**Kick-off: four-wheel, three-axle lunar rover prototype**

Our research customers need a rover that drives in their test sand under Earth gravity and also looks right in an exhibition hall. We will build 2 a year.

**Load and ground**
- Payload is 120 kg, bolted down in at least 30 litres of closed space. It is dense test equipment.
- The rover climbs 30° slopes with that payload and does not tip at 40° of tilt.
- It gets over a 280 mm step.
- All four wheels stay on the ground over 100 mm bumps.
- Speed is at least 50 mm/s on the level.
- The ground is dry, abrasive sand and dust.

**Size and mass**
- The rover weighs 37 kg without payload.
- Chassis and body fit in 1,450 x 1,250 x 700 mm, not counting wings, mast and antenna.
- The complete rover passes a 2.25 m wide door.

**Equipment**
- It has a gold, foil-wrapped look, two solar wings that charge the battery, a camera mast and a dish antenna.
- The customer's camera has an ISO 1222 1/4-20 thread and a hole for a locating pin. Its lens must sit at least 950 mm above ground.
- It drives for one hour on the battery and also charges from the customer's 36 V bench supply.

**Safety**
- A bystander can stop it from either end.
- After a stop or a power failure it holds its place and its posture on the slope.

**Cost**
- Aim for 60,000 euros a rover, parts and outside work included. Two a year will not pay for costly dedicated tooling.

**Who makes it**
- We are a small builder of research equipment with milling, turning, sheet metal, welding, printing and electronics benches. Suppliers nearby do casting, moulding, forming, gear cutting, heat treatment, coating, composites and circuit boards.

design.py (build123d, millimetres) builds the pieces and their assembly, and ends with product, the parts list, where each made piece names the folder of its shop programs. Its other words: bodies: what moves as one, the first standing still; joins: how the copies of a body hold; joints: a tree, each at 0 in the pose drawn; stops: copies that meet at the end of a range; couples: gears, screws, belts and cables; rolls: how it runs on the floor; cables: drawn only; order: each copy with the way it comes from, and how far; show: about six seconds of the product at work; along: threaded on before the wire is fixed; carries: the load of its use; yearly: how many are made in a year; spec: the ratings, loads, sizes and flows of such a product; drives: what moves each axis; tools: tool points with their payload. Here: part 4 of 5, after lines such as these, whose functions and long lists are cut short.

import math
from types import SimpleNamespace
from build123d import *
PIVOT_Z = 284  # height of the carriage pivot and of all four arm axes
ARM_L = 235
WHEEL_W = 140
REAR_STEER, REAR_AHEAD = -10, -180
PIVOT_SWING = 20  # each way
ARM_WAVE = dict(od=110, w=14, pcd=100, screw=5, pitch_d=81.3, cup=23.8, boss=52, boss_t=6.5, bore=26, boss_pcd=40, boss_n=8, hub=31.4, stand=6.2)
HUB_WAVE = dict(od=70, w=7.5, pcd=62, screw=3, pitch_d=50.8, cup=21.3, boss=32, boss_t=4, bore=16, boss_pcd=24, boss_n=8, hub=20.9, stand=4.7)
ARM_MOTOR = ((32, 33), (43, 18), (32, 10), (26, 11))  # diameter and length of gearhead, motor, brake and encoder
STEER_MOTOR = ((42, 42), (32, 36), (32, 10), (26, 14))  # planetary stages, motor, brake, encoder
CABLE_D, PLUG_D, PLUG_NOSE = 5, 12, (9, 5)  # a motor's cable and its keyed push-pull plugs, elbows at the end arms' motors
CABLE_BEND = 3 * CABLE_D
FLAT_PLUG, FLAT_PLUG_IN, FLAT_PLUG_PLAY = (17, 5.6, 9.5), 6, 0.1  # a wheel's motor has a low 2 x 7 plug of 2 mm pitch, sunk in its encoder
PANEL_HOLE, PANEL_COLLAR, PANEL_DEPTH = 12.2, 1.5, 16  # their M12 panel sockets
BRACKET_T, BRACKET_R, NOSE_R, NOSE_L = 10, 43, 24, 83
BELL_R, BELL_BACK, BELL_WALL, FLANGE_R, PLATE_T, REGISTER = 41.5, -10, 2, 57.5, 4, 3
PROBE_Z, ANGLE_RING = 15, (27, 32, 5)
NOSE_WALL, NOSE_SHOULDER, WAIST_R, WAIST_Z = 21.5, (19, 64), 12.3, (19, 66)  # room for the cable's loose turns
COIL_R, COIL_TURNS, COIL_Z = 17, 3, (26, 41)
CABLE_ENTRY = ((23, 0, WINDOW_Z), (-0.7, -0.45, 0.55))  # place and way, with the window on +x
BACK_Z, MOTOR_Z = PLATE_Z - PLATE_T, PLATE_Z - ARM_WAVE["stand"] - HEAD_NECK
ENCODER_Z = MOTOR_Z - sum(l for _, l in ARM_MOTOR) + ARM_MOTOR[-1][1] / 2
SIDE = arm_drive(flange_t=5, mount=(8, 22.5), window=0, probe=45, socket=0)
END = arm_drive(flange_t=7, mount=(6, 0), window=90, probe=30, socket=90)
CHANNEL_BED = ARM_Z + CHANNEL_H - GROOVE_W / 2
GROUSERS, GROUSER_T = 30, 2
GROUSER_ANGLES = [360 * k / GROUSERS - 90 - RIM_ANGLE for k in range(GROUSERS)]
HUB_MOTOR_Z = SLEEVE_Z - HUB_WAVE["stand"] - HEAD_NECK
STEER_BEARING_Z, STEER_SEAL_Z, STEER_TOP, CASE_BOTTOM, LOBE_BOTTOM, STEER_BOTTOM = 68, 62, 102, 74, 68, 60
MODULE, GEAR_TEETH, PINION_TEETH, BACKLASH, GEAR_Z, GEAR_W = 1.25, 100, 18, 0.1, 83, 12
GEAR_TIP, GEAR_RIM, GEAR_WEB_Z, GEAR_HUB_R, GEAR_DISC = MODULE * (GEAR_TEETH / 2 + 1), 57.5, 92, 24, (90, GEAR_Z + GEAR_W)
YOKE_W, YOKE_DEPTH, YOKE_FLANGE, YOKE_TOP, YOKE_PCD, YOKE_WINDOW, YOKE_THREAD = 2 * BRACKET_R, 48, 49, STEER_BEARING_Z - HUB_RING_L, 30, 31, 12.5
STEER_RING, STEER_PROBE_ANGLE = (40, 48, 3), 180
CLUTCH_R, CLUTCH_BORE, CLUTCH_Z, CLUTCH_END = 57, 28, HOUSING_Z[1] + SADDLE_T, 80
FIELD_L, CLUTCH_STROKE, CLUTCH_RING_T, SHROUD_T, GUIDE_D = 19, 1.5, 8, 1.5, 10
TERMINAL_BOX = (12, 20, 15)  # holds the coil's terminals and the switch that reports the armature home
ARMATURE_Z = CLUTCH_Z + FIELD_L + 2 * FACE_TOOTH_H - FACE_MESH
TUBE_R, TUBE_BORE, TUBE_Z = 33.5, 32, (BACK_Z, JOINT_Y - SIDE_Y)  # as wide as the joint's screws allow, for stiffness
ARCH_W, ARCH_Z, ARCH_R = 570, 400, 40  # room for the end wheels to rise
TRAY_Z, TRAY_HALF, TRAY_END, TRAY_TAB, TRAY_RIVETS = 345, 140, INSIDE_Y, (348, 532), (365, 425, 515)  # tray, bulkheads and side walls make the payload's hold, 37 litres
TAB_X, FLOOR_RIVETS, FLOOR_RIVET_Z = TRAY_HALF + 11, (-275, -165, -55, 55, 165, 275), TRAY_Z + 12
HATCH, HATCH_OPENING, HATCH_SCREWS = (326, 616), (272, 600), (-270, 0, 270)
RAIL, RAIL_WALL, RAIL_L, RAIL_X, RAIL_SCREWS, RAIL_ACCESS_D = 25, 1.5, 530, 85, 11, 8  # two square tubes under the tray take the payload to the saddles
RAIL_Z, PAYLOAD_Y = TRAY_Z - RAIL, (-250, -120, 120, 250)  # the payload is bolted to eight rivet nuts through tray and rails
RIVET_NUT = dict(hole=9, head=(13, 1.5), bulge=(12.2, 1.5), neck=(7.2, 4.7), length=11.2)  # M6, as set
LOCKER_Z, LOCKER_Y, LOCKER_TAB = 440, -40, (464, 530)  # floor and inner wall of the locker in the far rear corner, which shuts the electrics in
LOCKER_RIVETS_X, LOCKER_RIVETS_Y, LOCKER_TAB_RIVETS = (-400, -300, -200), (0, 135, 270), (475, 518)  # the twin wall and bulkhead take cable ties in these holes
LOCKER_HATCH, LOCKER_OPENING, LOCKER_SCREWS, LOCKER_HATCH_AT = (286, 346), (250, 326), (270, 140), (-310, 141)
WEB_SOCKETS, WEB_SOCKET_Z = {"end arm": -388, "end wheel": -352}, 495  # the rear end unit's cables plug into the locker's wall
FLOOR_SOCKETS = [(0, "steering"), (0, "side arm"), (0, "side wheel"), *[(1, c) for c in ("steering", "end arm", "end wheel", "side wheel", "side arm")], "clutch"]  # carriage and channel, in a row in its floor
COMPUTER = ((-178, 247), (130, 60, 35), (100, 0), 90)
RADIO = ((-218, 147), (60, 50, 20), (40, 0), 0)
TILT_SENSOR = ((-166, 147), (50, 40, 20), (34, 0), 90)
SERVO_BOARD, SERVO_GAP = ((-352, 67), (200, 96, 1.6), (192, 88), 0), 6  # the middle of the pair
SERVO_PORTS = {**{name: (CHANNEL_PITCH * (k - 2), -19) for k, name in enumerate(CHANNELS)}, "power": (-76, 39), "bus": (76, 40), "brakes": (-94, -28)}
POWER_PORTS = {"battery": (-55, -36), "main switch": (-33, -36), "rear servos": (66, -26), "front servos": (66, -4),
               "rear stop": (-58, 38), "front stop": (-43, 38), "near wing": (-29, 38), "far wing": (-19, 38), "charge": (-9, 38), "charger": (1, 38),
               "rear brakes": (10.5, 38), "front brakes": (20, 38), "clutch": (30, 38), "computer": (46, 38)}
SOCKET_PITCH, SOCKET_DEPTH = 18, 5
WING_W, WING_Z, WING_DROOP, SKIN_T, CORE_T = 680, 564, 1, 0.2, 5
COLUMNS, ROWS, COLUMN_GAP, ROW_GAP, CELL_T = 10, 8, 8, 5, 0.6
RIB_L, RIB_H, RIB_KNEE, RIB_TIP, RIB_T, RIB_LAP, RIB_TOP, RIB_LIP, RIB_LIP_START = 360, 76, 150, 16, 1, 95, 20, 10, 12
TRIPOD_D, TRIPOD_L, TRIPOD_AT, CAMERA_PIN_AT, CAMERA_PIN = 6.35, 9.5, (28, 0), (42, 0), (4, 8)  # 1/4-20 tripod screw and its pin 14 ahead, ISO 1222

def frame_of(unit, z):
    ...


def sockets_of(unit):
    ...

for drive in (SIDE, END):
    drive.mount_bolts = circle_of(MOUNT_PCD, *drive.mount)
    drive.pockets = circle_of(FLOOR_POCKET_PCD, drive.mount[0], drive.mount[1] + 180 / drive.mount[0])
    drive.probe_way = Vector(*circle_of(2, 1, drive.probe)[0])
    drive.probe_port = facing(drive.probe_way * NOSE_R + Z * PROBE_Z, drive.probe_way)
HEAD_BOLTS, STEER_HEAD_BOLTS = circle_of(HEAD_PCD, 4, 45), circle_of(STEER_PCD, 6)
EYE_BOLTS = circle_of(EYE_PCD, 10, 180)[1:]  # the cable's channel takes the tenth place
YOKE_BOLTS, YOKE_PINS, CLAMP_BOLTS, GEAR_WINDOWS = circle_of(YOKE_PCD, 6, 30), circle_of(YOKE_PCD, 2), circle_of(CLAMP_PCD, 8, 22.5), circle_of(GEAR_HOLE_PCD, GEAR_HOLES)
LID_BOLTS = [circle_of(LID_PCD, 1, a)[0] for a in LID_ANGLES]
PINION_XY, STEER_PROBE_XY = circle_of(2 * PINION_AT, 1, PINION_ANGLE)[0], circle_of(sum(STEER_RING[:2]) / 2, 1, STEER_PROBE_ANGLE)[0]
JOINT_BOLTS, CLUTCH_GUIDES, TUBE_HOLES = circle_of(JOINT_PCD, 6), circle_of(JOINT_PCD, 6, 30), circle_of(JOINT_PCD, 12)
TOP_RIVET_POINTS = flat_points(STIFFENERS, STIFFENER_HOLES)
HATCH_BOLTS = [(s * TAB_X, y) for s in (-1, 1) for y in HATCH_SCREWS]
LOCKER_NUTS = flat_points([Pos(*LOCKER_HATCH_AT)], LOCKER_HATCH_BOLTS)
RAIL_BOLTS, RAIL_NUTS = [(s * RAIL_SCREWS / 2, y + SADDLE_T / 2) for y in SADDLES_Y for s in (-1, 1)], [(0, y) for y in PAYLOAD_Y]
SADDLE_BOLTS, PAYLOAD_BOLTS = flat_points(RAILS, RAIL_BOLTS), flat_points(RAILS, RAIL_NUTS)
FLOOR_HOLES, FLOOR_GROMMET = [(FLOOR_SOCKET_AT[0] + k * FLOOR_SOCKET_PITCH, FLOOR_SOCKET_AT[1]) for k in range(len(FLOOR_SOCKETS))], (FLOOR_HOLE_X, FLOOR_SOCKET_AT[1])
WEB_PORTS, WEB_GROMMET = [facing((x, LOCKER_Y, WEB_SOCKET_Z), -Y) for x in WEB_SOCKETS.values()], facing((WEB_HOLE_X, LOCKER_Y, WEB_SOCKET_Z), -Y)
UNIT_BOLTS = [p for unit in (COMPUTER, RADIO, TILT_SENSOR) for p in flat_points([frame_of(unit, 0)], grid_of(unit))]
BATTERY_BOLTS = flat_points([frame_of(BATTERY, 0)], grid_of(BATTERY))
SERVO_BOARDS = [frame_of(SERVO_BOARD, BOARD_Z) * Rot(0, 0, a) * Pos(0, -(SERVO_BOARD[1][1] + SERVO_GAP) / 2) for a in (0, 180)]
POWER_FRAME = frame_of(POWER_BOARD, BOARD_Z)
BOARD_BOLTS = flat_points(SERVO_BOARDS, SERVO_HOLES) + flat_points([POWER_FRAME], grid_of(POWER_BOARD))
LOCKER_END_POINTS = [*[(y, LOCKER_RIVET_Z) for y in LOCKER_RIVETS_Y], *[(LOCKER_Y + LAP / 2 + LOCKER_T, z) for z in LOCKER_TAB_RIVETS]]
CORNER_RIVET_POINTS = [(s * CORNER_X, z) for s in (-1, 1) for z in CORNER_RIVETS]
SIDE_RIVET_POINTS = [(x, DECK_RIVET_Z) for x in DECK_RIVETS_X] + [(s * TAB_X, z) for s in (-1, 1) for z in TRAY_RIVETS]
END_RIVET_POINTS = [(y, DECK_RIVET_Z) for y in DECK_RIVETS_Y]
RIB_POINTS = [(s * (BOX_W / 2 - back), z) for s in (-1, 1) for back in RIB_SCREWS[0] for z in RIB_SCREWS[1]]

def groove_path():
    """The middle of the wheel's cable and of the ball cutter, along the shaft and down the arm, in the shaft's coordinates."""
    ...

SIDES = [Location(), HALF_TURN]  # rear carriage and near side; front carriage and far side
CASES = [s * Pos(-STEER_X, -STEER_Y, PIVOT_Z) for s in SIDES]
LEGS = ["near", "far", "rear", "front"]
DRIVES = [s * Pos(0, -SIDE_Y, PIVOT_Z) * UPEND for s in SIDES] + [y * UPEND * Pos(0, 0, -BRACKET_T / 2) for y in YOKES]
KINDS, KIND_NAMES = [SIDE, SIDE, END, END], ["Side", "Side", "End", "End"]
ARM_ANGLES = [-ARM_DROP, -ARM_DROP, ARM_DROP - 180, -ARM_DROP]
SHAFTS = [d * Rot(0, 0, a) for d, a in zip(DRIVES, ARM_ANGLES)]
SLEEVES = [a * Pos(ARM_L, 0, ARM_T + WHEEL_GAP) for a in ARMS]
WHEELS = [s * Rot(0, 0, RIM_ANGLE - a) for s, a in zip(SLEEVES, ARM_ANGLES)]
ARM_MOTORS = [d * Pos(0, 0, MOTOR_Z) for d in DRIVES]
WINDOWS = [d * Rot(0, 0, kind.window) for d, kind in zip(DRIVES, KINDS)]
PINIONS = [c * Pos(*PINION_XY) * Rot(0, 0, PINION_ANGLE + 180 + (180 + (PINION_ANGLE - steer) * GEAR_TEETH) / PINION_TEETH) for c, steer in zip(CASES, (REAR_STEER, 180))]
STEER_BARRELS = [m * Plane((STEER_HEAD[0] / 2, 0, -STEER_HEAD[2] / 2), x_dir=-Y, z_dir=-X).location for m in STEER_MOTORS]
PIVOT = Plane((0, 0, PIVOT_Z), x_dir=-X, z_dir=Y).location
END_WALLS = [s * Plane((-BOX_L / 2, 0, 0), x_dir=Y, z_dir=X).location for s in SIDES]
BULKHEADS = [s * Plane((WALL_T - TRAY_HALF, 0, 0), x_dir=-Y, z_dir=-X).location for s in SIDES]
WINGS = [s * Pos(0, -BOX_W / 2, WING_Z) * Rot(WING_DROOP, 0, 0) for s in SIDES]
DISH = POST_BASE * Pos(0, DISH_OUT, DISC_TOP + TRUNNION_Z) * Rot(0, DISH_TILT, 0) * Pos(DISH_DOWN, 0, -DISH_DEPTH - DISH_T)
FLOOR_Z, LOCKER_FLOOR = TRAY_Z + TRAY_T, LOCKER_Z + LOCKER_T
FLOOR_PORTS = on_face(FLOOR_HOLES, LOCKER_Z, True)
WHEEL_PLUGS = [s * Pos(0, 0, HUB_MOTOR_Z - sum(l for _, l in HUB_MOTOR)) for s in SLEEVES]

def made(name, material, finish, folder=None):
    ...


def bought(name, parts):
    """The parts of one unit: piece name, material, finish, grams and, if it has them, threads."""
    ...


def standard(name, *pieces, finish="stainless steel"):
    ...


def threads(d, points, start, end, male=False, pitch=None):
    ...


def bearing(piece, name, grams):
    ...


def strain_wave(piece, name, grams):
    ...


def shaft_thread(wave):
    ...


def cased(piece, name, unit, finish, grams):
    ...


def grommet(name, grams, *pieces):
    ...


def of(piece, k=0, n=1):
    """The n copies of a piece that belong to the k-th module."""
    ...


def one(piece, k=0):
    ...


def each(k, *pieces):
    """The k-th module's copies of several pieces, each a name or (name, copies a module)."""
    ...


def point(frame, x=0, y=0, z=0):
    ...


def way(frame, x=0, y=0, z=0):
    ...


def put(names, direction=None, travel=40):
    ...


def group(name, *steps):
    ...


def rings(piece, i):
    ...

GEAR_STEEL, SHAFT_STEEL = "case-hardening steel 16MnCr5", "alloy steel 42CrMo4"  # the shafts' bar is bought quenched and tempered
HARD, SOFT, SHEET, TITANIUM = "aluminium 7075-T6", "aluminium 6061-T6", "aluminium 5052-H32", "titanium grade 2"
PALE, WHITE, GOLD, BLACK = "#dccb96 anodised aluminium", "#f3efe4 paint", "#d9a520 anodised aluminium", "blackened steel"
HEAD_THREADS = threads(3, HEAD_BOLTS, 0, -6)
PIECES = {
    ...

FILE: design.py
    **made("Swing arm", HARD, PALE), **made("Arm cover", SOFT, PALE), **made("Arm washer", SOFT, PALE), **made("Arm seal ring", "stainless steel 303", "stainless steel"),
    **made("Side arm housing", HARD, "black anodised aluminium"), **made("Side arm shaft", SHAFT_STEEL, BLACK, "arm_shaft"), **made("Side motor plate", HARD, "black anodised aluminium", "motor_plate"),
    **made("End arm housing", HARD, "black anodised aluminium"), **made("End arm shaft", SHAFT_STEEL, BLACK, "arm_shaft"), **made("End motor plate", HARD, "black anodised aluminium", "motor_plate"),
    **made("Yoke", HARD, PALE), **made("Steering housing", SOFT, PALE), **made("Steering lid", SOFT, PALE), **made("Bearing clamp", HARD, "aluminium"),
    **made("Steering gear", GEAR_STEEL, BLACK), **made("Steering pinion", GEAR_STEEL, BLACK),
    **made("Side bracket", HARD, PALE), **made("Beam", SHAFT_STEEL, "#dccb96 paint"), **made("Motor tube", HARD, PALE), **made("Pivot housing", HARD, PALE), **made("Pivot shaft", HARD, "grey anodised aluminium"), **made("Saddle", SOFT, PALE),
    **made("Tray", SHEET, "aluminium"), **made("Bulkhead", SHEET, "aluminium"), **made("Deck", SHEET, GOLD), **made("Hatch", SHEET, GOLD), **made("Deck stiffener", SHEET, "aluminium"), **made("Side wall", SHEET, GOLD),
    **made("Rear wall", SHEET, GOLD), **made("Front wall", SHEET, GOLD), **made("Locker", SHEET, "aluminium"), **made("Locker hatch", SHEET, GOLD), **made("Payload rail", SOFT, "aluminium"),
    **made("Side wrap", "PET", "gold"), **made("End wrap", "PET", "gold"),  # the film is bought metallised in a gold colour and has no gold on it
    **made("Servo board", "FR4", "green plastic"), **made("Power board", "FR4", "green plastic"),
    **made("Lower wing skin", SHEET, GOLD, "wing_skin"), **made("Upper wing skin", SHEET, "#c4f0f5 anodised aluminium", "wing_skin"), **made("Wing core", "foam", "#d9a520 foam"),
    **made("Wing rib", SHEET, GOLD), **made("Mirrored wing rib", SHEET, GOLD),
    **made("Mast foot", SOFT, "aluminium"), **made("Mast drum", SHEET, WHITE), **made("Mast tube", SOFT, WHITE), **made("Mast plate", SOFT, WHITE),
    **made("Antenna post", SOFT, WHITE), **made("Antenna disc", SOFT, WHITE), **made("Antenna upright", SOFT, WHITE), **made("Antenna gusset", SOFT, WHITE), **made("Dish arm", SHEET, WHITE), **made("Dish", SHEET, "#e2e23a paint"),
    **strain_wave("Wheel", "strain wave reducer, cup component set 20, 100 to 1, 40 N m", 280), **strain_wave("Side arm", "strain wave reducer, cup component set 32, 160 to 1, 137 N m", 890),
    **strain_wave("End arm", "strain wave reducer, cup component set 32, 160 to 1, 137 N m", 890),
    **bought("brushless planetary gear motor 28 mm, 24 V 50 W, 11 to 1, 470 rpm, 0.75 N m, 1 N m peak, power-off brake 0.05 N m, Hall sensors and encoder", [
        ("Wheel gearhead", "steel", "steel", 70, HEAD_THREADS), ("Wheel motor", "steel", "black steel", 120), ("Wheel brake", "steel", "zinc steel", 35), ("Wheel encoder", "pa6", "black plastic", 10),
        ("Wheel gearhead shaft", "steel C45", "steel", 11, shaft_thread(HUB_WAVE))]),
    **bought("brushless planetary gear motor 32 mm, 24 V 50 W, 51 to 1, 90 rpm, 2.5 N m, 3.2 N m peak, power-off brake 0.1 N m, Hall sensors and encoder", [
        ("Arm gearhead", "steel", "steel", 140, HEAD_THREADS), ("Arm motor", "steel", "bright steel", 110), ("Arm brake", "steel", "zinc steel", 45), ("Arm encoder", "pa6", "black plastic", 12),
        ("Arm gearhead shaft", "steel C45", "steel", 13, shaft_thread(ARM_WAVE))]),
    **bought("brushless right-angle planetary gear motor 42 mm, 24 V 30 W, 500 to 1, 9 rpm, 15 N m, 22.5 N m peak, power-off brake 0.1 N m, Hall sensors and encoder", [
        ("Steering gearhead", "steel", "steel", 600, threads(3, STEER_HEAD_BOLTS, 0, -6)), ("Steering motor", "steel", "bright steel", 125), ("Steering brake", "steel", "zinc steel", 45),
        ("Steering encoder", "pa6", "black plastic", 12), ("Steering gearhead shaft", "steel C45", "steel", 28)]),
    **bearing("Hub bearing", "thin section bearing 40 x 52 x 7, radial, sealed, C3, 3.4 kN", 32), **bearing("Pinion bearing", "ball bearing 61902, 15 x 28 x 7, 2.25 kN", 16),
    **bearing("Back bearing", "ball bearing 61906, 30 x 47 x 9, sealed, C3, 5 kN", 48), **bearing("Arm bearing", "ball bearing 61905, 25 x 42 x 9, sealed, C3, 4.55 kN", 42),
    **bearing("Pivot bearing", "thin section bearing 50 x 65 x 7, radial, sealed, 6.1 kN", 52), **bearing("Steering bearing", "crossed roller bearing 40 x 65 x 10, split outer ring, 10.6 kN", 160),
    **bought("diamond-coated friction shim 32 x 16.2 x 0.1", [("Wheel shim", "spring steel", "grey steel", 0.4)]), **bought("diamond-coated friction shim 52 x 26.2 x 0.1", [(p, "spring steel", "grey steel", 1.1) for p in ("Side arm shim", "End arm shim")]),
    **bought("neutral-cure silicone potting compound", [("Groove potting", "silicone", "black rubber", 1.2)]),
    **bought("latching plug 2 x 7, 2 mm pitch, keyed, 3 A", [("Wheel plug", "pa6", "white plastic", 1.2)]),
    **bought("slit rubber cable seal for a 16 x 13 window and a 5 mm cable", [("Cable seal", "rubber", "black rubber", 0.5)]),
    **bought("self-fusing silicone tape 25 x 0.5", [("Window tape", "silicone", "black rubber", 3)]),
    **bought("rotary shaft seal 45 x 52 x 4, nbr", [("Hub seal", "rubber", "black rubber", 3), ("Steering seal", "rubber", "black rubber", 3)]),
    **bought("rotary shaft seal 30 x 42 x 5, nbr", [("Arm seal", "rubber", "black rubber", 4)]),
    **bought("nylon tube 20 x 18, 60 long", [("Cable bush", "nylon", "white plastic", 4)]), **bought("nylon sleeve 4 x 5 x 5.4", [("Wing bush", "nylon", "white plastic", 0.05)]),
    **bought("magnet ring 27 x 32 x 5, two tracks, for an absolute angle sensor", [("Angle ring", "bonded ferrite", "black plastic", 4)]),
    **bought("magnet ring 50 x 55 x 5, two tracks, for an absolute angle sensor", [("Pivot angle ring", "bonded ferrite", "black plastic", 7)]),
    **bought("magnet ring 40 x 48 x 3, two tracks on its face, for an absolute angle sensor", [("Steering angle ring", "bonded ferrite", "black plastic", 6)]),
    **bought("Hall angle sensor M5, 5 V, absolute", [("Angle probe", "stainless steel", "stainless steel", 3, threads(5, [(0, 0)], 0, 12, True))]),
    **bought("permanent-magnet tooth clutch 114 x 34 with armature switch, enclosed, 288 teeth, 1.5 stroke, 24 V 30 W to release, 450 N m", [
        ("Clutch field", "mild steel S235", "zinc steel", 980), ("Clutch armature", "hardened steel", BLACK, 270), ("Clutch ring", "hardened steel", BLACK, 420, threads(6, JOINT_BOLTS, CLUTCH_RING_T, 0))]),
    **bought("slotted spring pin ISO 8752 5 x 20, heavy duty, 17.54 kN", [("Yoke pin", "spring steel", "oiled spring steel", 1.82)]),
    **bought("shaft circlip DIN 471 50 x 2, groove 47 x 2.15", [("Circlip", "spring steel", "blackened spring steel", 9.8)]),
    **bought("self-clinching nut M4 for 1 mm sheet, hardened", [("Drum nut", "hardened stainless steel", "stainless steel", 0.6, threads(4, [(0, 0)], 2, -0.9))]),
    **bought("self-clinching nut M4 for 0.8 sheet", [(p, "stainless steel", "stainless steel", 0.6, threads(4, [(0, 0)], 2, -0.75)) for p in ("Rib nut", "Hatch nut", "Locker hatch nut")]),
    "Payload nut": {"bought": "blind rivet nut M6, flat head, sheet 0.5-3", "material": "steel", "finish": "zinc steel", "grams": 4.3, "set": True, "threads": threads(6, [(0, 0)], -RIVET_NUT["neck"][1], -RIVET_NUT["length"])},
    **bought("flexible PVC edge trim, U section for a 5 to 6 mm panel, 2.28 m", [("Wing trim", "PVC", "#d9a520 plastic", 42)]),
    **bought("acrylic foam bonding tape 12 x 1", [("Rib tape", "foam", "grey foam", 3.4)]),
    **grommet("push-in rubber grommet for a 20 mm hole, 20 x 15, 1 mm panel", 1.5, "Web grommet"), **grommet("push-in rubber grommet for a 20 mm hole, 20 x 15, 0.8 mm panel", 1.5, "Deck grommet"),
    **grommet("push-in rubber grommet for a 14 mm hole, 14 x 10, 0.8 mm panel", 0.7, "Wing grommet"),
    **grommet("push-in closed rubber grommet for a 20 mm hole, 0.8 mm panel", 1.3, "Lead grommet"), **grommet("push-in rubber plug for an 8 mm hole, 2.3 mm panel", 0.3, "Tray plug"),
    **grommet("rubber seal for a 16 x 28 window, 1.5 thick, with a 12 mm hole", 0.5, "Tube seal"), **bought("felt ring 20 x 28 x 3", [("Bush felt", "felt", "grey foam", 0.3)]),
    **bought("push-pull panel socket M12 for a 12 mm plug, keyed, 14 pins, 3 A", [(p, "brass", "nickel", 9, threads(12, [(0, 0)], -8, 0, True, 1)) for p in ("Floor socket", "Web socket")]),
    **bought("push-pull panel socket M12 for a 12 mm plug, keyed, 2 pins, 5 A, sealed", [("Charging socket", "brass", "nickel", 9, threads(12, [(0, 0)], -8, 0, True, 1))]),
    **bought("lithium battery pack 24 V 10 Ah, 30 A, cased, with protection board, thermistor and 3 A charge regulator for 32 to 48 V", [("Battery", "aluminium", "#24407a paint", 1800)]),
    **cased("Computer", "embedded computer 24 V 8 W with CAN, serial and video ports, 3.3 V inputs and outputs and a 5 V analogue input", COMPUTER, "black anodised aluminium", 280),
    **cased("Radio", "radio modem 2.4 GHz, 5 V 2 W", RADIO, "aluminium", 70), **cased("Tilt sensor", "two-axis tilt sensor 5 V", TILT_SENSOR, "#d06a1c paint", 50),
    **bought("emergency stop button 16 mm, 30 mm head, twist release, 2 NC", [
        ("Stop button", "pa6", "black plastic", 5, threads(16, [(0, 0)], -9.5, -0.5, True, 1)), ("Stop button head", "pa6", "red plastic", 6),
        ("Stop button nut", "pa6", "grey plastic", 1.5, threads(16, [(0, 0)], -5.9, -2, pitch=1)), ("Stop button contacts", "pa6", "grey plastic", 5)]),
    **bought("toggle switch 12 mm, 24 V 30 A", [("Main switch", "pa6", "black plastic", 14, threads(12, [(0, 0)], -10, 0, True, 1)), ("Main switch lever", "brass", "nickel", 3)]),
    **bought("hex lock nut M12x1, 15 across flats, 2.5 high", [(p, "brass", "nickel", 1.7, threads(12, [(0, 0)], 0, 2.5, pitch=1)) for p in ("Main switch nut", "Floor socket nut", "Web socket nut", "Charging socket nut")]),
    **bought("string of eight laminated solar cells 84 x 79, 4 V 8 W", [("Cell string", "silicon", "#2f8df0 plastic", 51)]),
    **bought("video camera with zoom lens, 12 V 3 W", [("Camera", "ABS", "black plastic", 305, threads(TRIPOD_D, [TRIPOD_AT], 0, 7.5, pitch=1.27)), ("Camera lens", "glass", "#1c2a48 glass", 9)]),
    **bought("button head screw 1/4-20 x 3/8", [("Camera screw", "stainless steel", "stainless steel", 3.5, threads(TRIPOD_D, [(0, 0)], 0, -TRIPOD_L, True, 1.27))]),
    **bought("patch antenna feed 2.4 GHz with M8 stud and coaxial socket", [("Dish feed", "brass and PTFE", "white plastic", 22, threads(8, [(0, 0)], 0, -12, True))]),
    **standard("ISO7380 M4x5", "Outer rim screw", "Inner rim screw", finish=BLACK), **standard("ISO7380 M3x6", "Spoke screw", "Arm cover screw", "Board screw"), **standard("ISO7380 M3x5", "Hub screw"),
    **standard("ISO7380 M3x8", "Lid screw"), **standard("ISO7380 M4x6", "Rib screw"), **standard("ISO7380 M4x8", "Post screw", "Wheel rotor screw", "Side arm rotor screw", "End arm rotor screw", "Hatch screw", "Unit screw", "Mast plate screw"),
    **standard("ISO7380 M4x12", "Upright screw"), **standard("ISO7380 M4x16", "Gusset screw"), **standard("ISO7380 M6x20", "Trunnion bolt"),
    **standard("ISO7380 M5x8", "Mast foot screw"), **standard("ISO7380 M5x10", "Arm screw", finish=BLACK), **standard("ISO7380 M5x50", "Lower beam bolt", "Upper beam bolt"),
    **standard("ISO10642 M3x8", "Wheel motor screw", "Arm motor screw", "Steering motor screw"), **standard("ISO10642 M3x10", "Spider screw", "Disc screw"),
    **standard("ISO4762 M3x10", "Wheel cup screw", finish=BLACK), **standard("ISO4762 M3x12", "Wheel spline screw", finish=BLACK), **standard("ISO4762 M3x16", "Sleeve screw", finish=BLACK),
    **standard("ISO4762 M4x8", "Battery screw"), **standard("ISO4762 M4x10", "Saddle screw", finish=BLACK), **standard("ISO4762 M4x16", "Clamp screw", finish=BLACK),
    **standard("ISO4762 M5x12", "Side arm cup screw", "End arm cup screw", finish=BLACK), **standard("ISO4762 M5x16", "Yoke screw", finish=BLACK),
    **standard("ISO4762 M5x25", "End spline screw", finish=BLACK), **standard("ISO4762 M5x30", "Side spline screw", finish=BLACK),
    **standard("ISO4762 M6x20", "Side drive screw", "End drive screw", finish=BLACK), **standard("ISO4762 M6x25", "Rear joint screw", "Front joint screw", "Clutch screw", finish=BLACK),
    **{p: {"bought": "heavy washer DIN 7349 4.3 x 12 x 1.6", "material": "stainless steel", "finish": "stainless steel", "grams": 1.2} for p in ("Wheel rotor washer", "Arm rotor washer")},
    **standard("ISO7040 M5", "Lower beam nut", "Upper beam nut"), **standard("ISO7040 M6", "Trunnion nut"), **standard("ISO4035 M8", "Feed nut"),
    **standard("ISO4035 M5", "Probe nut"),
    **bought("hardened dowel pin ISO 8734, 12 x 75", [("Stop pin", "hardened steel", "ground steel", 66)]), **standard("ISO2338 4x8", "Camera pin"),
    **standard("CLINCH M4", "Battery nut"), **standard("STANDOFF M3x8", "Standoff"),
    **standard("RIVET 3x1.6", "Corner rivet", "Side rivet", "End rivet", "Floor rivet", finish="aluminium"), **standard("RIVET 3x1.8", "Locker rivet", "Top rivet", finish="aluminium"),
}

# ---------------------------------------------------------------- what moves as one
CARRIAGES, ENDS = ["rear carriage", "front carriage"], LEGS[2:]
CARRIERS = CARRIAGES + [f"{end} yoke" for end in ENDS]  # what holds each arm drive
WHEEL_MOTOR, ARM_GEARMOTOR, STEER_GEARMOTOR = ([f"{drive} {can}" for can in ("gearhead", "motor", "brake", "encoder")] for drive in ("Wheel", "Arm", "Steering"))
END_WALL_NAMES, RIB_NAMES = ["Rear wall-1", "Front wall-1"], ["Wing rib", "Mirrored wing rib"]


def own(k, piece, n=1):
    """The k-th arm drive's copies of a piece that differs between side and end."""
    return of(f"{KIND_NAMES[k]} {piece}", k % 2, n)


def drive_case(k):
    return (own(k, "arm housing") + own(k, "arm circular spline") + own(k, "motor plate") + own(k, "spline screw", 12) + own(k, "drive screw", len(KINDS[k].mount_bolts))
            + each(k, "Back bearing outer ring", "Arm bearing outer ring", "Arm seal", "Angle probe", "Probe nut", "Cable seal", *ARM_GEARMOTOR, ("Arm motor screw", 4)))


def carriage(j):
    return (drive_case(j) + each(j + 4, "Angle probe", "Probe nut")
            + each(j, "Side bracket", "Beam", "Lower beam bolt", "Lower beam nut", "Upper beam bolt", "Upper beam nut", "Motor tube", "Tube seal", "Bush felt", "Steering housing", "Steering bearing outer ring", "Pinion bearing outer ring",
                   "Bearing clamp", ("Clamp screw", len(CLAMP_BOLTS)), "Steering seal", "Steering lid", ("Lid screw", len(LID_BOLTS)), *STEER_GEARMOTOR, ("Steering motor screw", len(STEER_HEAD_BOLTS))))


BODIES = {"rear carriage": carriage(0),  # with the box and all that it holds
          "front carriage": carriage(1) + each(0, "Pivot shaft", ("Pivot bearing inner ring", 2), "Circlip", "Stop pin", "Pivot angle ring", "Clutch ring", ("Front joint screw", 6)),
          "clutch armature": ["Clutch armature-1"]}
for j, end in enumerate(ENDS):
    BODIES[f"{end} yoke"] = drive_case(j + 2) + each(j, "Yoke", "Steering gear", "Steering bearing inner ring", ("Yoke screw", 6), ("Yoke pin", 2), "Cable bush", "Steering angle ring") + of("Hub seal ring", j + 4)
    BODIES[f"{end} pinion"] = each(j, "Steering pinion", "Pinion bearing inner ring", "Steering gearhead shaft")
for k, leg in enumerate(LEGS):
    BODIES[f"{leg} arm"] = (own(k, "arm shaft") + own(k, "arm shim") + own(k, "arm flexspline") + own(k, "arm cup screw", 8)
                            + each(k, "Swing arm", "Back bearing inner ring", "Arm bearing inner ring", "Arm seal ring", "Angle ring", "Arm washer", "Arm screw", "Arm cover", ("Arm cover screw", 2), "Groove potting",
                                   ("Sleeve screw", len(EYE_BOLTS)), "Motor sleeve", "Hub seal ring", ("Hub bearing inner ring", 2), "Wheel circular spline", ("Wheel spline screw", 12), *WHEEL_MOTOR, "Wheel plug", ("Wheel motor screw", 4)))
    BODIES[f"{leg} arm rotor"] = own(k, "arm wave generator") + own(k, "arm rotor screw") + each(k, "Arm gearhead shaft", "Arm rotor washer")
    BODIES[f"{leg} wheel"] = each(k, ("Drum half", 2), ("Grouser", GROUSERS), ("Drum nut", 12), "Outer cover", "Inner cover", ("Outer rim screw", 6), ("Inner rim screw", 6), ("Spoke screw", 6), ("Hub screw", 6), "Hub",
                                  "Spider", ("Spider screw", 6), ("Hub bearing outer ring", 2), "Hub seal", "Wheel shim", "Wheel flexspline", ("Wheel cup screw", 8)) + (of("Hub cap", k - 2) if k > 1 else [])
    BODIES[f"{leg} wheel rotor"] = each(k, "Wheel wave generator", "Wheel gearhead shaft", "Wheel rotor washer", "Wheel rotor screw")

# ---------------------------------------------------------------- joins
JOINS = [["Stop pin-1", "Pivot shaft-1", "press"], ["Mast tube-1", "Mast foot-1", "glue"], ["Mast drum-1", "Mast foot-1", "glue"], ["Camera pin-1", "Mast plate-1", "press"], ["Circlip-1", "Pivot shaft-1", "snap"],
         ["Window tape-1", "Pivot housing-1", "linked"], ["Pivot angle ring-1", "Pivot shaft-1", "glue"]]
JOINS += [[c, "Locker-1", "press"] for c in each(0, ("Standoff", len(BOARD_BOLTS)), ("Battery nut", len(BATTERY_BOLTS)))] + [[c, "Deck-1", "press"] for c in of("Locker hatch nut", 0, len(LOCKER_NUTS))]
JOINS += [[c, "Pivot housing-1", "press"] for c in of("Pivot bearing outer ring", 0, 2)]
for k in range(4):
    halves, (housing,), (shaft,) = of("Drum half", k, 2), own(k, "arm housing"), own(k, "arm shaft")
    JOINS += [[*halves, "weld"], *[[g, h, "weld"] for g in of("Grouser", k, GROUSERS) for h in halves]]  # TIG under argon, in stitches, on a copper mandrel
    JOINS += [[c, halves[i // 6], "press"] for i, c in enumerate(of("Drum nut", k, 12))]  # clinched: the sheet flows into a serrated undercut that isn't drawn
    JOINS += [[c, one("Hub", k), "press"] for c in each(k, ("Hub bearing outer ring", 2), "Hub seal")]
    JOINS += [[c, housing, "press"] for c in each(k, "Arm bearing outer ring", "Arm seal", "Cable seal")]
    JOINS += [[c, shaft, "press"] for c in each(k, "Back bearing inner ring", "Arm bearing inner ring")]
    JOINS += [[one("Wheel rotor screw", k), one("Wheel gearhead shaft", k), "glue"], [*own(k, "arm rotor screw"), one("Arm gearhead shaft", k), "glue"]]  # thread locker
    JOINS += [[one("Wheel plug", k), one("Wheel encoder", k), "snap"], *[[one("Groove potting", k), c, "glue"] for c in (shaft, one("Swing arm", k))]]
    JOINS += [[one("Angle ring", k), shaft, "glue"], [one("Arm seal ring", k), shaft, "glue"], [one("Back bearing outer ring", k), housing, "glue"],
              [one("Hub seal ring", k), one("Motor sleeve", k), "glue"]]  # retaining compound, which lets go when warmed
for j in range(2):
    JOINS += [[one("Hub cap", j), one("Outer cover", j + 2), "glue"],  # tape: it peels off to reach the cover's screws
              [one("Steering seal", j), one("Steering housing", j), "press"], [one("Cable bush", j), one("Yoke", j), "glue"], [one("Pinion bearing inner ring", j), one("Steering pinion", j), "press"],
              [one("Steering angle ring", j), one("Steering gear", j), "glue"], *[[c, one(piece, j), "press"] for c in of("Yoke pin", j, 2) for piece in ("Yoke", "Steering gear")],
              [one("Beam", j), one("Side bracket", j), "glue"], [one("Beam", j), one("Steering housing", j), "glue"], [one("Wing grommet", j), one("Side wall", j), "snap"],
              [one("Side wrap", j), one("Side wall", j), "glue"], [one("End wrap", j), END_WALL_NAMES[j], "glue"],  # transfer tape
              *[[c, one("Bulkhead", j), "press"] for c in of("Hatch nut", j, len(HATCH_SCREWS))], [one("Web grommet", j), "Locker-1", "snap"],
              [one("Lead grommet", j), one("Bulkhead", j), "snap"], [one("Tube seal", j), one("Motor tube", j), "glue"], [one("Bush felt", j), one("Steering lid", j), "glue"],
              *[[c, one("Payload rail", j), "snap"] for c in of("Tray plug", j, len(RAIL_BOLTS))],  # through the tray, with the lip under the rail's top wall
              *[[c, piece, "stake"] for c in of("Payload nut", j, len(RAIL_NUTS)) for piece in ("Tray-1", one("Payload rail", j))],
              *[[c, END_WALL_NAMES[j], "press"] for c in of("Rib nut", j, len(RIB_POINTS))],
              [one("Wing core", j), one("Lower wing skin", j), "glue"], [one("Upper wing skin", j), one("Wing core", j), "glue"], [one("Wing bush", j), one("Wing core", j), "glue"], [one("Deck grommet", j), "Deck-1", "snap"],
              *[[c, one("Upper wing skin", j), "glue"] for c in of("Cell string", j, COLUMNS)], [one("Wing trim", j), one("Upper wing skin", j), "glue"],
              *[[tape, c, "glue"] for tape, rib in zip(of("Rib tape", j, 2), each(j, *RIB_NAMES)) for c in (rib, one("Lower wing skin", j))]]

# ---------------------------------------------------------------- joints and drives
ARM_RAISE, ARM_RATIO, WHEEL_RATIO = 20, 160, 100  # each arm swings from 20 degrees above level, through plumb, to 20 above level on the other side
JOINTS = [{"name": "carriage pivot", "type": "hinge", "on": "rear carriage", "moves": "front carriage", "at": [0, 0, PIVOT_Z], "axis": [0, -1, 0], "range": [-PIVOT_SWING, PIVOT_SWING],
           "after": {"clutch": CLUTCH_STROKE}, "holds_by": ["Clutch armature-1", "Clutch field-1"]},
          {"name": "clutch", "type": "slide", "on": "front carriage", "moves": "clutch armature", "at": point(PIVOT, z=ARMATURE_Z), "axis": way(PIVOT, z=1), "range": [0, CLUTCH_STROKE],
           "holds_by": ["Clutch field-1", "Clutch armature-1"]}]  # its magnets hold with 2 kN, and its return springs push with 100 N
# A strain wave set is named by its torque at 2000 rpm; these turn at a quarter of that or less, and are rated at their largest average torque, which the motors give after 30% of loss. With 120 kg on board:
#   Wheels, 49 / 66 N m: on 30 degrees the downhill end wheel carries 600 N and asks 45, and the controller shares the pull by torque. Each brake holds 55.
#   Side arms, 216 / 300 N m: on that slope 540 N on 166 and the rated pull on 284 ask 208.
#   End arms, 216 / 300 N m: on the leading wheel load and pull add. With a side wheel lifted, 760 N on 166 ask 126, and 244 with the rated pull on top, for the length of a step.
#   Steering, 80 / 120 N m: the wheel's rated pull on 173 asks 72, and its peak 97. Each brake holds the peak.
#   Clutch, 450 N m: standing on both end wheels asks 420 on the level, but up to 565 crouched and facing down 30 degrees, so one of 848 has to follow. Its teeth drop in within a third of a degree, and their flanks push the armature out under any torque once the coil is on.
#     The controller lifts a wheel only when the armature's switch reports it home, and leaves it locked on more than 10 degrees of tilt.
#     Before it lifts a side wheel, it turns that carriage's end wheel half round; before an end wheel, it swings both side arms 20 degrees from plumb toward that end.
#     With the end arms level it lifts no side wheel, and while both end wheels carry everything the front one, and in reverse the rear one, pulls with 110 N at most.
#   Tilt, with the load's centre at PAYLOAD_Z and the chassis giving under it: it tips at 30 degrees as it stands, so from 15 degrees on the controller crouches, with the arms 20 degrees below level.
#     Crouched it tips at 35.5 running straight, at 33 with 10 degrees of steering, at 22.5 with 45 and at 17.5 with 60; the arms then ask 208 at most.
#     So the controller allows 30 degrees of tilt with up to 10 of steering, 20 with up to 45, and 10 with up to 60, and steers further only on level ground.
#     Beyond 30 degrees of tilt it steers straight and crouches on until the arms are level, where it tips at 41.
# An end wheel steers all round once its arm hangs plumb, and rises above level only on the side away from the box
COUPLES, MOTORS = [], []


def hinge(name, on, moves, frame, **more):
    return {"name": name, "type": "hinge", "on": on, "moves": moves, "at": point(frame), "axis": way(frame, z=1), **more}


for j, (end, ahead) in enumerate(zip(ENDS, (REAR_AHEAD - REAR_STEER, 0))):  # half a turn each way from straight ahead
    JOINTS += [hinge(f"{end} steering", CARRIAGES[j], f"{end} yoke", CASES[j] * Pos(0, 0, STEER_BEARING_Z), range=[ahead - 180, ahead + 180], after={f"{end} arm": round(-90 - ARM_ANGLES[j + 2])}),
               hinge(f"{end} pinion", CARRIAGES[j], f"{end} pinion", PINIONS[j] * Pos(0, 0, GEAR_Z))]
    COUPLES += [{"follows": f"{end} pinion", "drive": f"{end} steering", "ratio": -GEAR_TEETH / PINION_TEETH, "between": each(j, "Steering pinion", "Steering gear")}]
    MOTORS += [{"joint": f"{end} steering", "by": each(j, "Steering gearhead", "Steering gearhead shaft"), "rated": 80, "peak": 120, "speed": 10, "brake": True}]
for k, leg in enumerate(LEGS):
    JOINTS += [hinge(f"{leg} arm", CARRIERS[k], f"{leg} arm", DRIVES[k] * Pos(0, 0, NOSE_L / 2), range=[round(a - ARM_ANGLES[k]) for a in (-180 - ARM_RAISE, ARM_RAISE)]),
               hinge(f"{leg} arm rotor", CARRIERS[k], f"{leg} arm rotor", ARM_MOTORS[k]),
               hinge(f"{leg} wheel", f"{leg} arm", f"{leg} wheel", SLEEVES[k] * Pos(0, 0, WHEEL_W / 2)),
               hinge(f"{leg} wheel rotor", f"{leg} arm", f"{leg} wheel rotor", SLEEVES[k] * Pos(0, 0, HUB_MOTOR_Z))]
    COUPLES += [{"follows": f"{leg} arm rotor", "drive": f"{leg} arm", "ratio": -ARM_RATIO, "between": own(k, "arm wave generator") + own(k, "arm flexspline"), "unit": True},
                {"follows": f"{leg} wheel rotor", "drive": f"{leg} wheel", "ratio": -WHEEL_RATIO, "between": each(k, "Wheel wave generator", "Wheel flexspline"), "unit": True}]
    MOTORS += [{"joint": f"{leg} arm", "by": each(k, "Arm gearhead", "Arm gearhead shaft"), "rated": 216, "peak": 300, "speed": 3, "brake": True},
               {"joint": f"{leg} wheel", "by": each(k, "Wheel gearhead", "Wheel gearhead shaft"), "rated": 49, "peak": 66, "speed": 28, "brake": True}]

# ---------------------------------------------------------------- order of assembly
UP, DOWN = [0, 0, 1], [0, 0, -1]


def wheel_steps(k):
    """The two splines are meshed in the open and go over the generator together. Bearings and seal are pressed into the bare hub, which then slides over the sleeve on mounting paste and covers the splines."""
    out, back, leg = way(WHEELS[k], z=1), way(WHEELS[k], z=-1), LEGS[k]
    (inner, outer), nuts = of("Drum half", k, 2), of("Drum nut", k, 12)
    blades = [put(g, way(WHEELS[k] * Rot(0, 0, a), x=1), 30) for g, a in zip(of("Grouser", k, GROUSERS), GROUSER_ANGLES)]
    return [group(f"{leg} outer half", put(outer), put(nuts[6:], back, 90)), group(f"{leg} drum", put(inner), put(nuts[:6], out, 90), put(f"@{leg} outer half", out), *blades),
            group(f"{leg} spider", put(of("Spider", k)), put(of("Wheel shim", k), back), put(of("Wheel flexspline", k), back), put(of("Wheel cup screw", k, 8), back), put(of("Wheel circular spline", k), back)),
            group(f"{leg} hub", put(of("Hub", k)), put(rings("Hub bearing", 2 * k + 1), out, 60), put(rings("Hub bearing", 2 * k), back), put(of("Hub seal", k), back)),
            group(f"{leg} wheel", put(of("Motor sleeve", k)), put(each(k, *WHEEL_MOTOR, "Wheel gearhead shaft"), back, 150), put(of("Wheel motor screw", k, 4), out),
                  put(of("Wheel wave generator", k), out), put(of("Wheel rotor washer", k), out), put(of("Wheel rotor screw", k), out),
                  put(f"@{leg} spider", out), put(of("Wheel spline screw", k, 12), out, 60), put(f"@{leg} hub", back, 160), put(of("Spider screw", k, 6), out),
                  put(of("Hub seal ring", k), back), put(f"@{leg} drum", back, 170), put(of("Outer cover", k), out), put(of("Spoke screw", k, 6), out),
                  put(of("Outer rim screw", k, 6), out), put(of("Inner cover", k), back), put(of("Hub screw", k, 6), back), put(of("Inner rim screw", k, 6), back), *([put(of("Hub cap", k - 2), out)] if k > 1 else []))]


def drive_steps(k):
    """The wheel's cable, with both its plugs on, is wound on the shaft and laid in its groove on the bench; one plug is led out through the nose's window as the shaft goes in."""
    out, back, leg = way(DRIVES[k], z=1), way(DRIVES[k], z=-1), LEGS[k]
    return [group(f"{leg} probe", put(of("Angle probe", k)), put(of("Probe nut", k), way(DRIVES[k], *-KINDS[k].probe_way), 20)),
            group(f"{leg} input", put(own(k, "motor plate")), put(each(k, *ARM_GEARMOTOR, "Arm gearhead shaft"), back), put(of("Arm motor screw", k, 4), out), put(own(k, "arm wave generator"), out),
                  put(of("Arm rotor washer", k), out), put(own(k, "arm rotor screw"), out)),
            group(f"{leg} shaft", put(own(k, "arm shaft")), put(rings("Back bearing", k), out, 130), put(of("Angle ring", k), out, 110), put(own(k, "arm shim"), back), put(own(k, "arm flexspline"), back),
                  put(own(k, "arm cup screw", 8), back, 60)),
            group(f"{leg} drive", put(own(k, "arm housing")), put(f"@{leg} shaft", back, 170), put(rings("Arm bearing", k), out, 50), put(of("Arm seal", k), out), put(of("Arm seal ring", k), out),
                  put(own(k, "arm circular spline"), back), put(f"@{leg} input", back), *([put(own(k, "spline screw", 12), back)] if KINDS[k] is END else []))]


def mount_steps(k):
    return [put(own(k, "drive screw", len(KINDS[k].mount_bolts)), way(DRIVES[k], z=1)), put(f"@{LEGS[k]} probe", way(DRIVES[k], *KINDS[k].probe_way), 20), put(of("Cable seal", k), way(WINDOWS[k], x=1), 12)]


def carriage_steps(j):
    end, along = ENDS[j], way(SIDES[j], x=-1)
    return [group(f"{end} yoke", put(of("Yoke", j)), put(f"@{end} drive", way(DRIVES[j + 2], z=-1), 160), *mount_steps(j + 2), put(of("Hub seal ring", j + 4), UP, 50)),
            group(f"{end} pinion", put(of("Steering pinion", j)), put(rings("Pinion bearing", j), DOWN)),
            group(f"{end} steering probe", put(of("Angle probe", j + 4)), put(of("Probe nut", j + 4), DOWN, 20)),
            group(f"{end} steering motor", put(of("Steering lid", j)), put(each(j, *STEER_GEARMOTOR, "Steering gearhead shaft"), UP), put(of("Steering motor screw", j, len(STEER_HEAD_BOLTS)), DOWN)),
            group(f"{end} carriage", put(of("Side bracket", j)), put(of("Beam", j), along, 60), put(of("Lower beam bolt", j), UP, 60), put(of("Lower beam nut", j), DOWN), put(of("Steering housing", j), along, 60),
                  put(of("Upper beam bolt", j), DOWN, 60), put(of("Upper beam nut", j), UP), put(rings("Steering bearing", j), UP), put(of("Bearing clamp", j), UP), put(of("Clamp screw", j, len(CLAMP_BOLTS)), UP),
                  put(of("Steering seal", j), DOWN), put(f"@{end} pinion", UP), put(f"@{end} yoke", DOWN, 60), put(of("Steering gear", j), UP), put(of("Yoke pin", j, 2), UP), put(of("Yoke screw", j, 6), UP),
                  put(of("Steering angle ring", j), UP), put(of("Cable bush", j), UP, 70), put(f"@{end} steering motor", UP, 50), put(of("Lid screw", j, len(LID_BOLTS)), UP), put(f"@{end} steering probe", UP, 20), put(of("Bush felt", j), UP, 20))]


def chassis_steps(j):
    """From the pivot outward, so that every screw is driven straight from the open end."""
    out, end = way(DRIVES[j], z=1), ENDS[j]
    return [put(of("Motor tube", j), out), put(of(f"{end.title()} joint screw", 0, 6), out, 180), put(f"@{LEGS[j]} drive", out, 110), put(own(j, "spline screw", 12), out, 60),
            put(f"@{end} carriage", out, 150), *mount_steps(j), put(of("Tube seal", j), way(DRIVES[j], x=1), 12)]


def leg_steps(k):
    """The wheel's plug goes through the arm's eye and up the sleeve on a push rod."""
    out, back = way(DRIVES[k], z=1), way(DRIVES[k], z=-1)
    return [put(of("Swing arm", k), out), put(of("Arm washer", k), out), put(of("Arm screw", k), out), put(f"@{LEGS[k]} wheel", out), put(of("Sleeve screw", k, len(EYE_BOLTS)), back),
            put(of("Wheel plug", k), back, 50), {"put": of("Groove potting", k), "in_place": "poured"}, put(of("Arm cover", k), back, 20), put(of("Arm cover screw", k, 2), back, 15)]


def wing_steps(j):
    up, down = way(WINGS[j], z=1), way(WINGS[j], z=-1)
    return [group(f"wing {j + 1}", put(of("Lower wing skin", j)), put(of("Wing core", j), up), put(of("Upper wing skin", j), up), put(of("Wing bush", j), up), put(of("Cell string", j, COLUMNS), up),
                  put(of("Wing trim", j), way(WINGS[j], y=-1), WING_W + 10), put(of("Rib tape", j, 2), down), put(each(j, *RIB_NAMES), down))]


def bulkhead_steps(j):
    return [group(f"bulkhead {j + 1}", put(of("Bulkhead", j)), put(of("Hatch nut", j, len(HATCH_SCREWS)), DOWN, 15), put(of("Lead grommet", j), way(BULKHEADS[j], z=1), 15))]


def end_wall_steps(j):
    out, back = way(END_WALLS[j], z=-1), way(END_WALLS[j], z=1)
    switch = [put(["Main switch-1", "Main switch lever-1"], out), put("Charging socket-1", out), put(["Main switch nut-1", "Charging socket nut-1"], back)] if j == 0 else []
    return [group(f"{ENDS[j]} wall", put(END_WALL_NAMES[j]), put(of("Rib nut", j, len(RIB_POINTS)), back), put(each(j, "Stop button", "Stop button head"), out), put(of("Stop button nut", j), back),
                  put(of("Stop button contacts", j), back), *switch)]


def wall_steps(j):
    out = way(SIDES[j], y=-1)
    return [put(of("Side wall", j), out), put(each(j, ("Corner rivet", len(CORNER_RIVET_POINTS)), ("Side rivet", len(SIDE_RIVET_POINTS))), out), put(of("Wing grommet", j), out)]


LEFT, RIGHT, BACK = [0, 1, 0], [0, -1, 0], [-1, 0, 0]

LOCKER_RIVETS, END_RIVETS = of("Locker rivet", 0, 2 * len(LOCKER_END_POINTS) + len(LOCKER_RIVETS_X)), len(LOCKER_END_POINTS)
ORDER = [
    *[s for k in range(4) for s in wheel_steps(k) + drive_steps(k)], *[s for j in range(2) for s in carriage_steps(j) + wing_steps(j) + bulkhead_steps(j) + end_wall_steps(j)],
    group("camera", put("Mast plate-1"), put("Camera pin-1", UP), put(["Camera-1", "Camera lens-1"], UP), put("Camera screw-1", DOWN)),
    group("mast", put("Mast foot-1"), put("Mast tube-1", UP, 60), put("Mast drum-1", UP, 540), put("@camera", UP), put("Mast plate screw-1", BACK)),
    group("dish", put("Dish arm-1"), put("Dish-1", way(DISH, z=1)), put("Dish feed-1", way(DISH, z=1)), put("Feed nut-1", way(DISH, z=-1))),
    group("antenna", put("Antenna upright-1"), put("Antenna gusset-1", RIGHT), put(of("Gusset screw", 0, 2), LEFT), put("Antenna disc-1", DOWN), put(of("Upright screw", 0, 2), DOWN), put("Antenna post-1", DOWN),
          put(of("Disc screw", 0, 4), UP)),
    group("deck", put("Deck-1"), put(of("Locker hatch nut", 0, len(LOCKER_NUTS)), DOWN), put(of("Deck stiffener", 0, 2), DOWN), put(of("Top rivet", 0, len(TOP_RIVET_POINTS)), UP), put(of("Deck grommet", 0, 2), DOWN), put("@mast", UP), put(of("Mast foot screw", 0, 4), DOWN),
          put("@antenna", UP), put(of("Post screw", 0, 4), DOWN)),
    group("locker", put("Locker-1"), put(each(0, ("Standoff", len(BOARD_BOLTS)), ("Battery nut", len(BATTERY_BOLTS))), DOWN), put(of("Floor socket", 0, len(FLOOR_HOLES)), DOWN),
          put(of("Floor socket nut", 0, len(FLOOR_HOLES)), UP), put(["Computer-1", "Radio-1", "Tilt sensor-1"], UP, 130), put(of("Unit screw", 0, len(UNIT_BOLTS)), DOWN),
          put(["Servo board-1", "Servo board-2", "Power board-1"], UP, 130), put(of("Board screw", 0, len(BOARD_BOLTS)), UP, 130),
          put(of("Web socket", 0, len(WEB_PORTS)), RIGHT), put(of("Web socket nut", 0, len(WEB_PORTS)), LEFT), put("Web grommet-1", RIGHT), put("Web grommet-2", DOWN)),
    group("box", put("Tray-1"), put(of("Payload rail", 0, 2), DOWN), put(of("Payload nut", 0, len(PAYLOAD_BOLTS)), UP),
          *[put(c, way(BULKHEADS[j], z=1)) for j in range(2) for c in (f"@bulkhead {j + 1}", of("Floor rivet", j, len(FLOOR_RIVETS)))], put("@locker", BACK), put(LOCKER_RIVETS[:END_RIVETS], [1, 0, 0]), put("@deck", UP),
          *[put(c, way(SIDES[j], x=-1)) for j in range(2) for c in (f"@{ENDS[j]} wall", of("End rivet", j, len(END_RIVET_POINTS)))], put(LOCKER_RIVETS[END_RIVETS:2 * END_RIVETS], BACK),
          *wall_steps(0), *wall_steps(1), put(LOCKER_RIVETS[2 * END_RIVETS:], LEFT),
          *[step for j in range(2) for step in (put(of("End wrap", j), way(SIDES[j], x=-1)), put(of("Side wrap", j), way(SIDES[j], y=-1)))]),
    group("pivot probe", put("Angle probe-7"), put("Probe nut-7", way(PIVOT, x=-1), 20)),
    put("Pivot housing-1"), put(rings("Pivot bearing", 1), LEFT), put("Saddle-2", LEFT), put("Clutch field-1", LEFT), put(of("Clutch screw", 0, 6), LEFT, 60), put("Clutch armature-1", LEFT), put("Clutch ring-1", LEFT),
    put("Pivot shaft-1", LEFT, 200), put("Pivot angle ring-1", RIGHT, 50), put(rings("Pivot bearing", 0), RIGHT), put("Circlip-1", RIGHT), put("Stop pin-1", [1, 0, 0], 100), {"put": ["Window tape-1"], "in_place": "wound"},
    put("@pivot probe", way(PIVOT, x=1), 20), put("Saddle-1", RIGHT),
    *chassis_steps(0), *chassis_steps(1), *[s for k in range(4) for s in leg_steps(k)],
    put("@box", UP, 300), put(of("Saddle screw", 0, len(SADDLE_BOLTS)), UP, 260), put(of("Tray plug", 0, len(SADDLE_BOLTS)), UP, 260),
    *[put(f"@wing {j + 1}", way(SIDES[j], y=-1), RIB_LAP + 20) for j in range(2)], *[put(of("Rib screw", j, len(RIB_POINTS)), way(SIDES[j], x=-1)) for j in range(2)],
    put("Battery-1", UP, 180), put(of("Battery screw", 0, len(BATTERY_BOLTS)), UP, 130), {"put": ["Locker hatch-1"], "path": [[0, 0, 15], [-LOCKER_HATCH_AT[0], -15, 0], [0, 0, 100]]},
    put("Hatch-1", UP, 100), put(of("Hatch screw", 0, len(HATCH_BOLTS + LOCKER_NUTS)), UP, 100),
    put("@dish", LEFT), put("Trunnion nut-1", way(DISH, z=1)), put("Trunnion bolt-1", RIGHT),
]

# ---------------------------------------------------------------- cables
# Rails: 24 V (29.4 V when full) from the battery, 30 A at most, through a 30 A fuse on the power board and the main switch; all ten motors at their peak draw 26 A with coils and logic.
#   24 V logic, which the stop buttons leave on, 3 A fuse: the computer and, with its CAN cables, the controllers of both servo boards.
#   24 V stop loops, 0.5 A fuse: two loops, each through one closed contact of both buttons to the coils of two relays, one for the drives and one for the brakes.
#   24 V drives, through their two relays in series; the second waits until 47 ohms have charged the capacitors. A 15 A fuse for each servo board; suppressors clamp what the motors give back.
#   24 V brakes, 5 A fuse, from the main switch through their own two relays: ten brakes (2 A) and the clutch (1.25 A, 2 A fuse). The motors can't feed this rail, and the computer reads the stop from it.
#   5 V and 3.3 V, 0.5 A, made on each servo board: controllers, Hall sensors, encoders and angle probes. 5 V and 12 V from the computer's ports: radio, tilt sensor, camera, and the pivot's probe.
#   Charge, 3 A at most, to the battery's regulator, each source through its own diode: 40 V, 2 A, from each wing's ten strings in series, and 36 V from a bench supply at the charging socket, 4 A fuse.
# Each servo board serves one carriage, with one 2.5 A bridge, one brake switch (0.2 A, 0.5 A fuse) and one cable for each motor: steering (1.9 A peak), end wheel and side wheel (2.4 A), end arm and side arm (2.2 A).
#   A motor's cable has 3 cores of 0.34 and 11 of 0.14 mm2 in thin ETFE, for phases, brake, Hall sensors, encoder and angle probe; the probe's lead joins it in the motor's plug.
#   It is made up with both plugs, and runs from the motor to a socket in the locker's floor or wall; a short lead goes on from there to the board. Every way on it passes the plug, or is open at the side.
# The clutch's coil hangs on a switch of the power board that a 3.3 V output of the computer sets; its cable also brings the armature's switch and the pivot's probe to the computer.
# A stop, a blown fuse or a flat battery locks the pivot and all ten brakes. CAN runs from the computer to each servo board. The angle rings are magnets and have no leads.
BOX, WORLD, NORTH, SOUTH, EAST, WEST = CARRIAGES[0], Location(), (0, 1, 0), (0, -1, 0), (1, 0, 0), (-1, 0, 0)
BOARD_TOP = SERVO_BOARD[1][2]
LANES = ["near arm", "near wheel", "near wing", "front stop", "camera", "front steering", "front arm", "front wheel"]  # side by side under the hold, tied to its rails
LANE_Y, LANE_X, LANE_PITCH, CROSS_Z, RISER_X = 108, 118, 6.5, TRAY_Z - 7, TRAY_HALF + 8


def via(body, frame, *stations):
    """Points on a cable's way, each with its direction, in a module's coordinates."""
    return [[body, point(frame, *p), way(frame, *w)] for p, w in stations]


def backward(stations):
    return [[body, p, [-v for v in w]] for body, p, w in stations[::-1]]


def cable(d, *parts, finish="black rubber"):
    return {"d": d, "finish": finish, "through": [s for part in parts for s in part]}


def plug(frame, x, y, z, rise=20):
    return via(BOX, frame, ((x, y, z), UP), ((x, y, z + rise), UP))


def servo_plug(j, port):
    return plug(SERVO_BOARDS[j], *SERVO_PORTS[port], BOARD_TOP)


def power_plug(port, rise=20):
    return plug(POWER_FRAME, *POWER_PORTS[port], BOARD_TOP, rise)


def unit_plug(unit, k, rise=10):
    return plug(frame_of(unit, LOCKER_FLOOR), SOCKET_PITCH * (k - (sockets_of(unit) - 1) / 2), 0, unit[1][2] - SOCKET_DEPTH, rise)


def arch(d, start, end, height):
    """From one upright plug over to another."""
    (x0, y0, _), (x1, y1, _) = start[-1][1], end[-1][1]
    return cable(d, start, via(BOX, WORLD, (((x0 + x1) / 2, (y0 + y1) / 2, height), (x1 - x0, y1 - y0, 0))), backward(end))


def lane_y(name):
    return LANE_Y + LANE_PITCH * LANES.index(name)


def lane(name):
    """Forward under the hold: under each rail, and over the far motor tube between them."""
    low, high = RAIL_Z - 4, PIVOT_Z + TUBE_R + 6
    return via(BOX, WORLD, *[((x, lane_y(name), z), EAST) for x, z in ((-RAIL_X - 35, low), (-RAIL_X + 15, low), (0, high), (RAIL_X - 15, low), (RAIL_X + 12, low))])


def across(name, y):
    """From the lane's end toward the near side, under the tray's front edge."""
    x = LANE_X + LANE_PITCH * LANES.index(name) * 0.6
    return via(BOX, WORLD, ((x, LANE_Y - 30, CROSS_Z), SOUTH), ((x, y, CROSS_Z), SOUTH))


def riser(y, top):
    """Up the front bulkhead."""
    return via(BOX, WORLD, ((RISER_X, y + 6, CROSS_Z + 2), (1, -0.5, 0.6)), ((RISER_X + 6, y, TRAY_Z + 30), UP), ((RISER_X + 6, y, top), UP))


def through_floor(dx, dy):
    return via(BOX, Pos(*FLOOR_GROMMET, LOCKER_Z), ((dx, dy, 20), DOWN), ((dx, dy, -15), DOWN))


def socket_of(j, channel):
    return FLOOR_PORTS[FLOOR_SOCKETS.index((j, channel))] if (j, channel) in FLOOR_SOCKETS else WEB_PORTS[list(WEB_SOCKETS).index(channel)]


def into_socket(port):
    return via(BOX, port, ((0, 0, -PANEL_DEPTH - 4), UP), ((0, 0, -PANEL_DEPTH), UP))


def from_socket(port):
    return via(BOX, port, ((0, 0, PANEL_COLLAR - PLUG_NOSE[1]), UP), ((0, 0, 22), UP))


def down_to_lane(j, channel, name):
    """Along the locker's floor, above the rear wheel's highest place, and down behind the hold."""
    port = socket_of(j, channel)
    return from_socket(port) + via(BOX, WORLD, ((port.position.X + 45, lane_y(name) + 15, ARCH_Z), (1, -0.4, 0)), ((-TRAY_HALF - 60, lane_y(name), ARCH_Z - 5), (1, 0, -0.8))) + lane(name)


def to_end_unit(j, channel, x):
    """To the steering case, at the front in a loop that lets the carriage rock, and down through its bush."""
    name, above = channel.replace("end", "front"), STEER_TOP + 40
    start = (down_to_lane(j, channel, name) + via(CARRIAGES[j], CASES[j], ((170, 15 + x, 110), (-0.5, 0, 1)), ((70, x - 12, above + 25), WEST)) if j else from_socket(socket_of(j, channel)))
    return start + via(CARRIAGES[j], CASES[j], ((x, 0, above), DOWN), ((x, 0, STEER_TOP), DOWN)) + via(CARRIERS[j + 2], CASES[j], ((x, 0, YOKE_TOP), DOWN))


def along_the_leg(k):
    """From the nose's window, in loose turns round the shaft, along its groove and down the arm to the wheel's motor."""
    arm, (low, high) = f"{LEGS[k]} arm", COIL_Z
    start, end = KINDS[k].window - 45, ARM_ANGLES[k] + 75 - 360 * COIL_TURNS
    steps = round((start - end) / 60)
    coil = [(math.radians(start + (end - start) * i / steps), low + (high - low) * i / steps) for i in range(steps + 1)]
    coil = [((COIL_R * math.cos(a), COIL_R * math.sin(a), z), (math.sin(a), -math.cos(a), 0.05)) for a, z in coil]
    path = groove_path()
    groove = [(tuple(edge @ t), tuple(edge % t)) for edge in path.order_edges() for t in (0, 0.5)]
    groove[0] = ((WAIST_R + 2.8, 1.5, high + 14), (-0.4, -0.45, 0.8))
    groove += [((ARM_L - CABLE_BEND, 0, CHANNEL_BED), EAST), ((ARM_L, 0, CHANNEL_BED + CABLE_BEND), UP)]
    return (via(CARRIERS[k], WINDOWS[k], CABLE_ENTRY) + via(CARRIERS[k], DRIVES[k], *coil[:steps // 2]) + via(arm, DRIVES[k], *coil[steps // 2:]) + via(arm, SHAFTS[k], *groove)
            + via(arm, WHEEL_PLUGS[k], ((0, 0, FLAT_PLUG_IN - FLAT_PLUG[2]), UP)))


def arm_socket(k, side=0):
    frame = DRIVES[k] * Rot(0, 0, KINDS[k].socket)
    return via(CARRIERS[k], frame, *[((r, side, ENCODER_Z), WEST) for r in (TUBE_R + 3, ARM_MOTOR[-1][0] / 2 - PLUG_NOSE[1])])


def steering_socket(j, side=0):
    z = STEER_MOTOR[-1][1] / 2 - sum(l for _, l in STEER_MOTOR)
    return via(CARRIAGES[j], STEER_BARRELS[j], *[((r, side, z), WEST) for r in (35, STEER_MOTOR[-1][0] / 2 - PLUG_NOSE[1])])


def probe_lead(k):
    """Round the bracket's edge and back along the drive."""
    kind = KINDS[k]
    frame, wide = DRIVES[k] * Rot(0, 0, kind.probe), FLANGE_R + 4
    return cable(2, via(CARRIERS[k], frame, ((ANGLE_RING[1] / 2 + 17.5, 0, PROBE_Z), EAST), ((wide - 8, 0, PROBE_Z), EAST), ((wide, 0, PROBE_Z - 8), DOWN), ((wide, 0, MOTOR_Z - 10), DOWN)),
                 via(CARRIERS[k], DRIVES[k] * Rot(0, 0, kind.socket), ((TUBE_R + 15, 8 if kind is SIDE else -8, ENCODER_Z + 14), DOWN)), arm_socket(k, 3.4 if kind is SIDE else -3.4))


def steering_probe_lead(j):
    top = GEAR_DISC[1] + STEER_RING[2] + 17.5
    return cable(2, via(CARRIAGES[j], CASES[j], ((*STEER_PROBE_XY, top), UP), ((-18, 30, top + 15), NORTH), ((0, 100, top + 12), (1, 1, 0)), ((112, 150, top + 12), (1, 0.3, 0))), steering_socket(j, -3.4))


def to_switch(frame, depth):
    return via(BOX, frame, ((0, 0, -depth - 25), UP), ((0, 0, -depth), UP))


TERMINALS = PIVOT * Pos(CLUTCH_R + TERMINAL_BOX[0] - 1, 0, CLUTCH_Z + FIELD_L / 2)
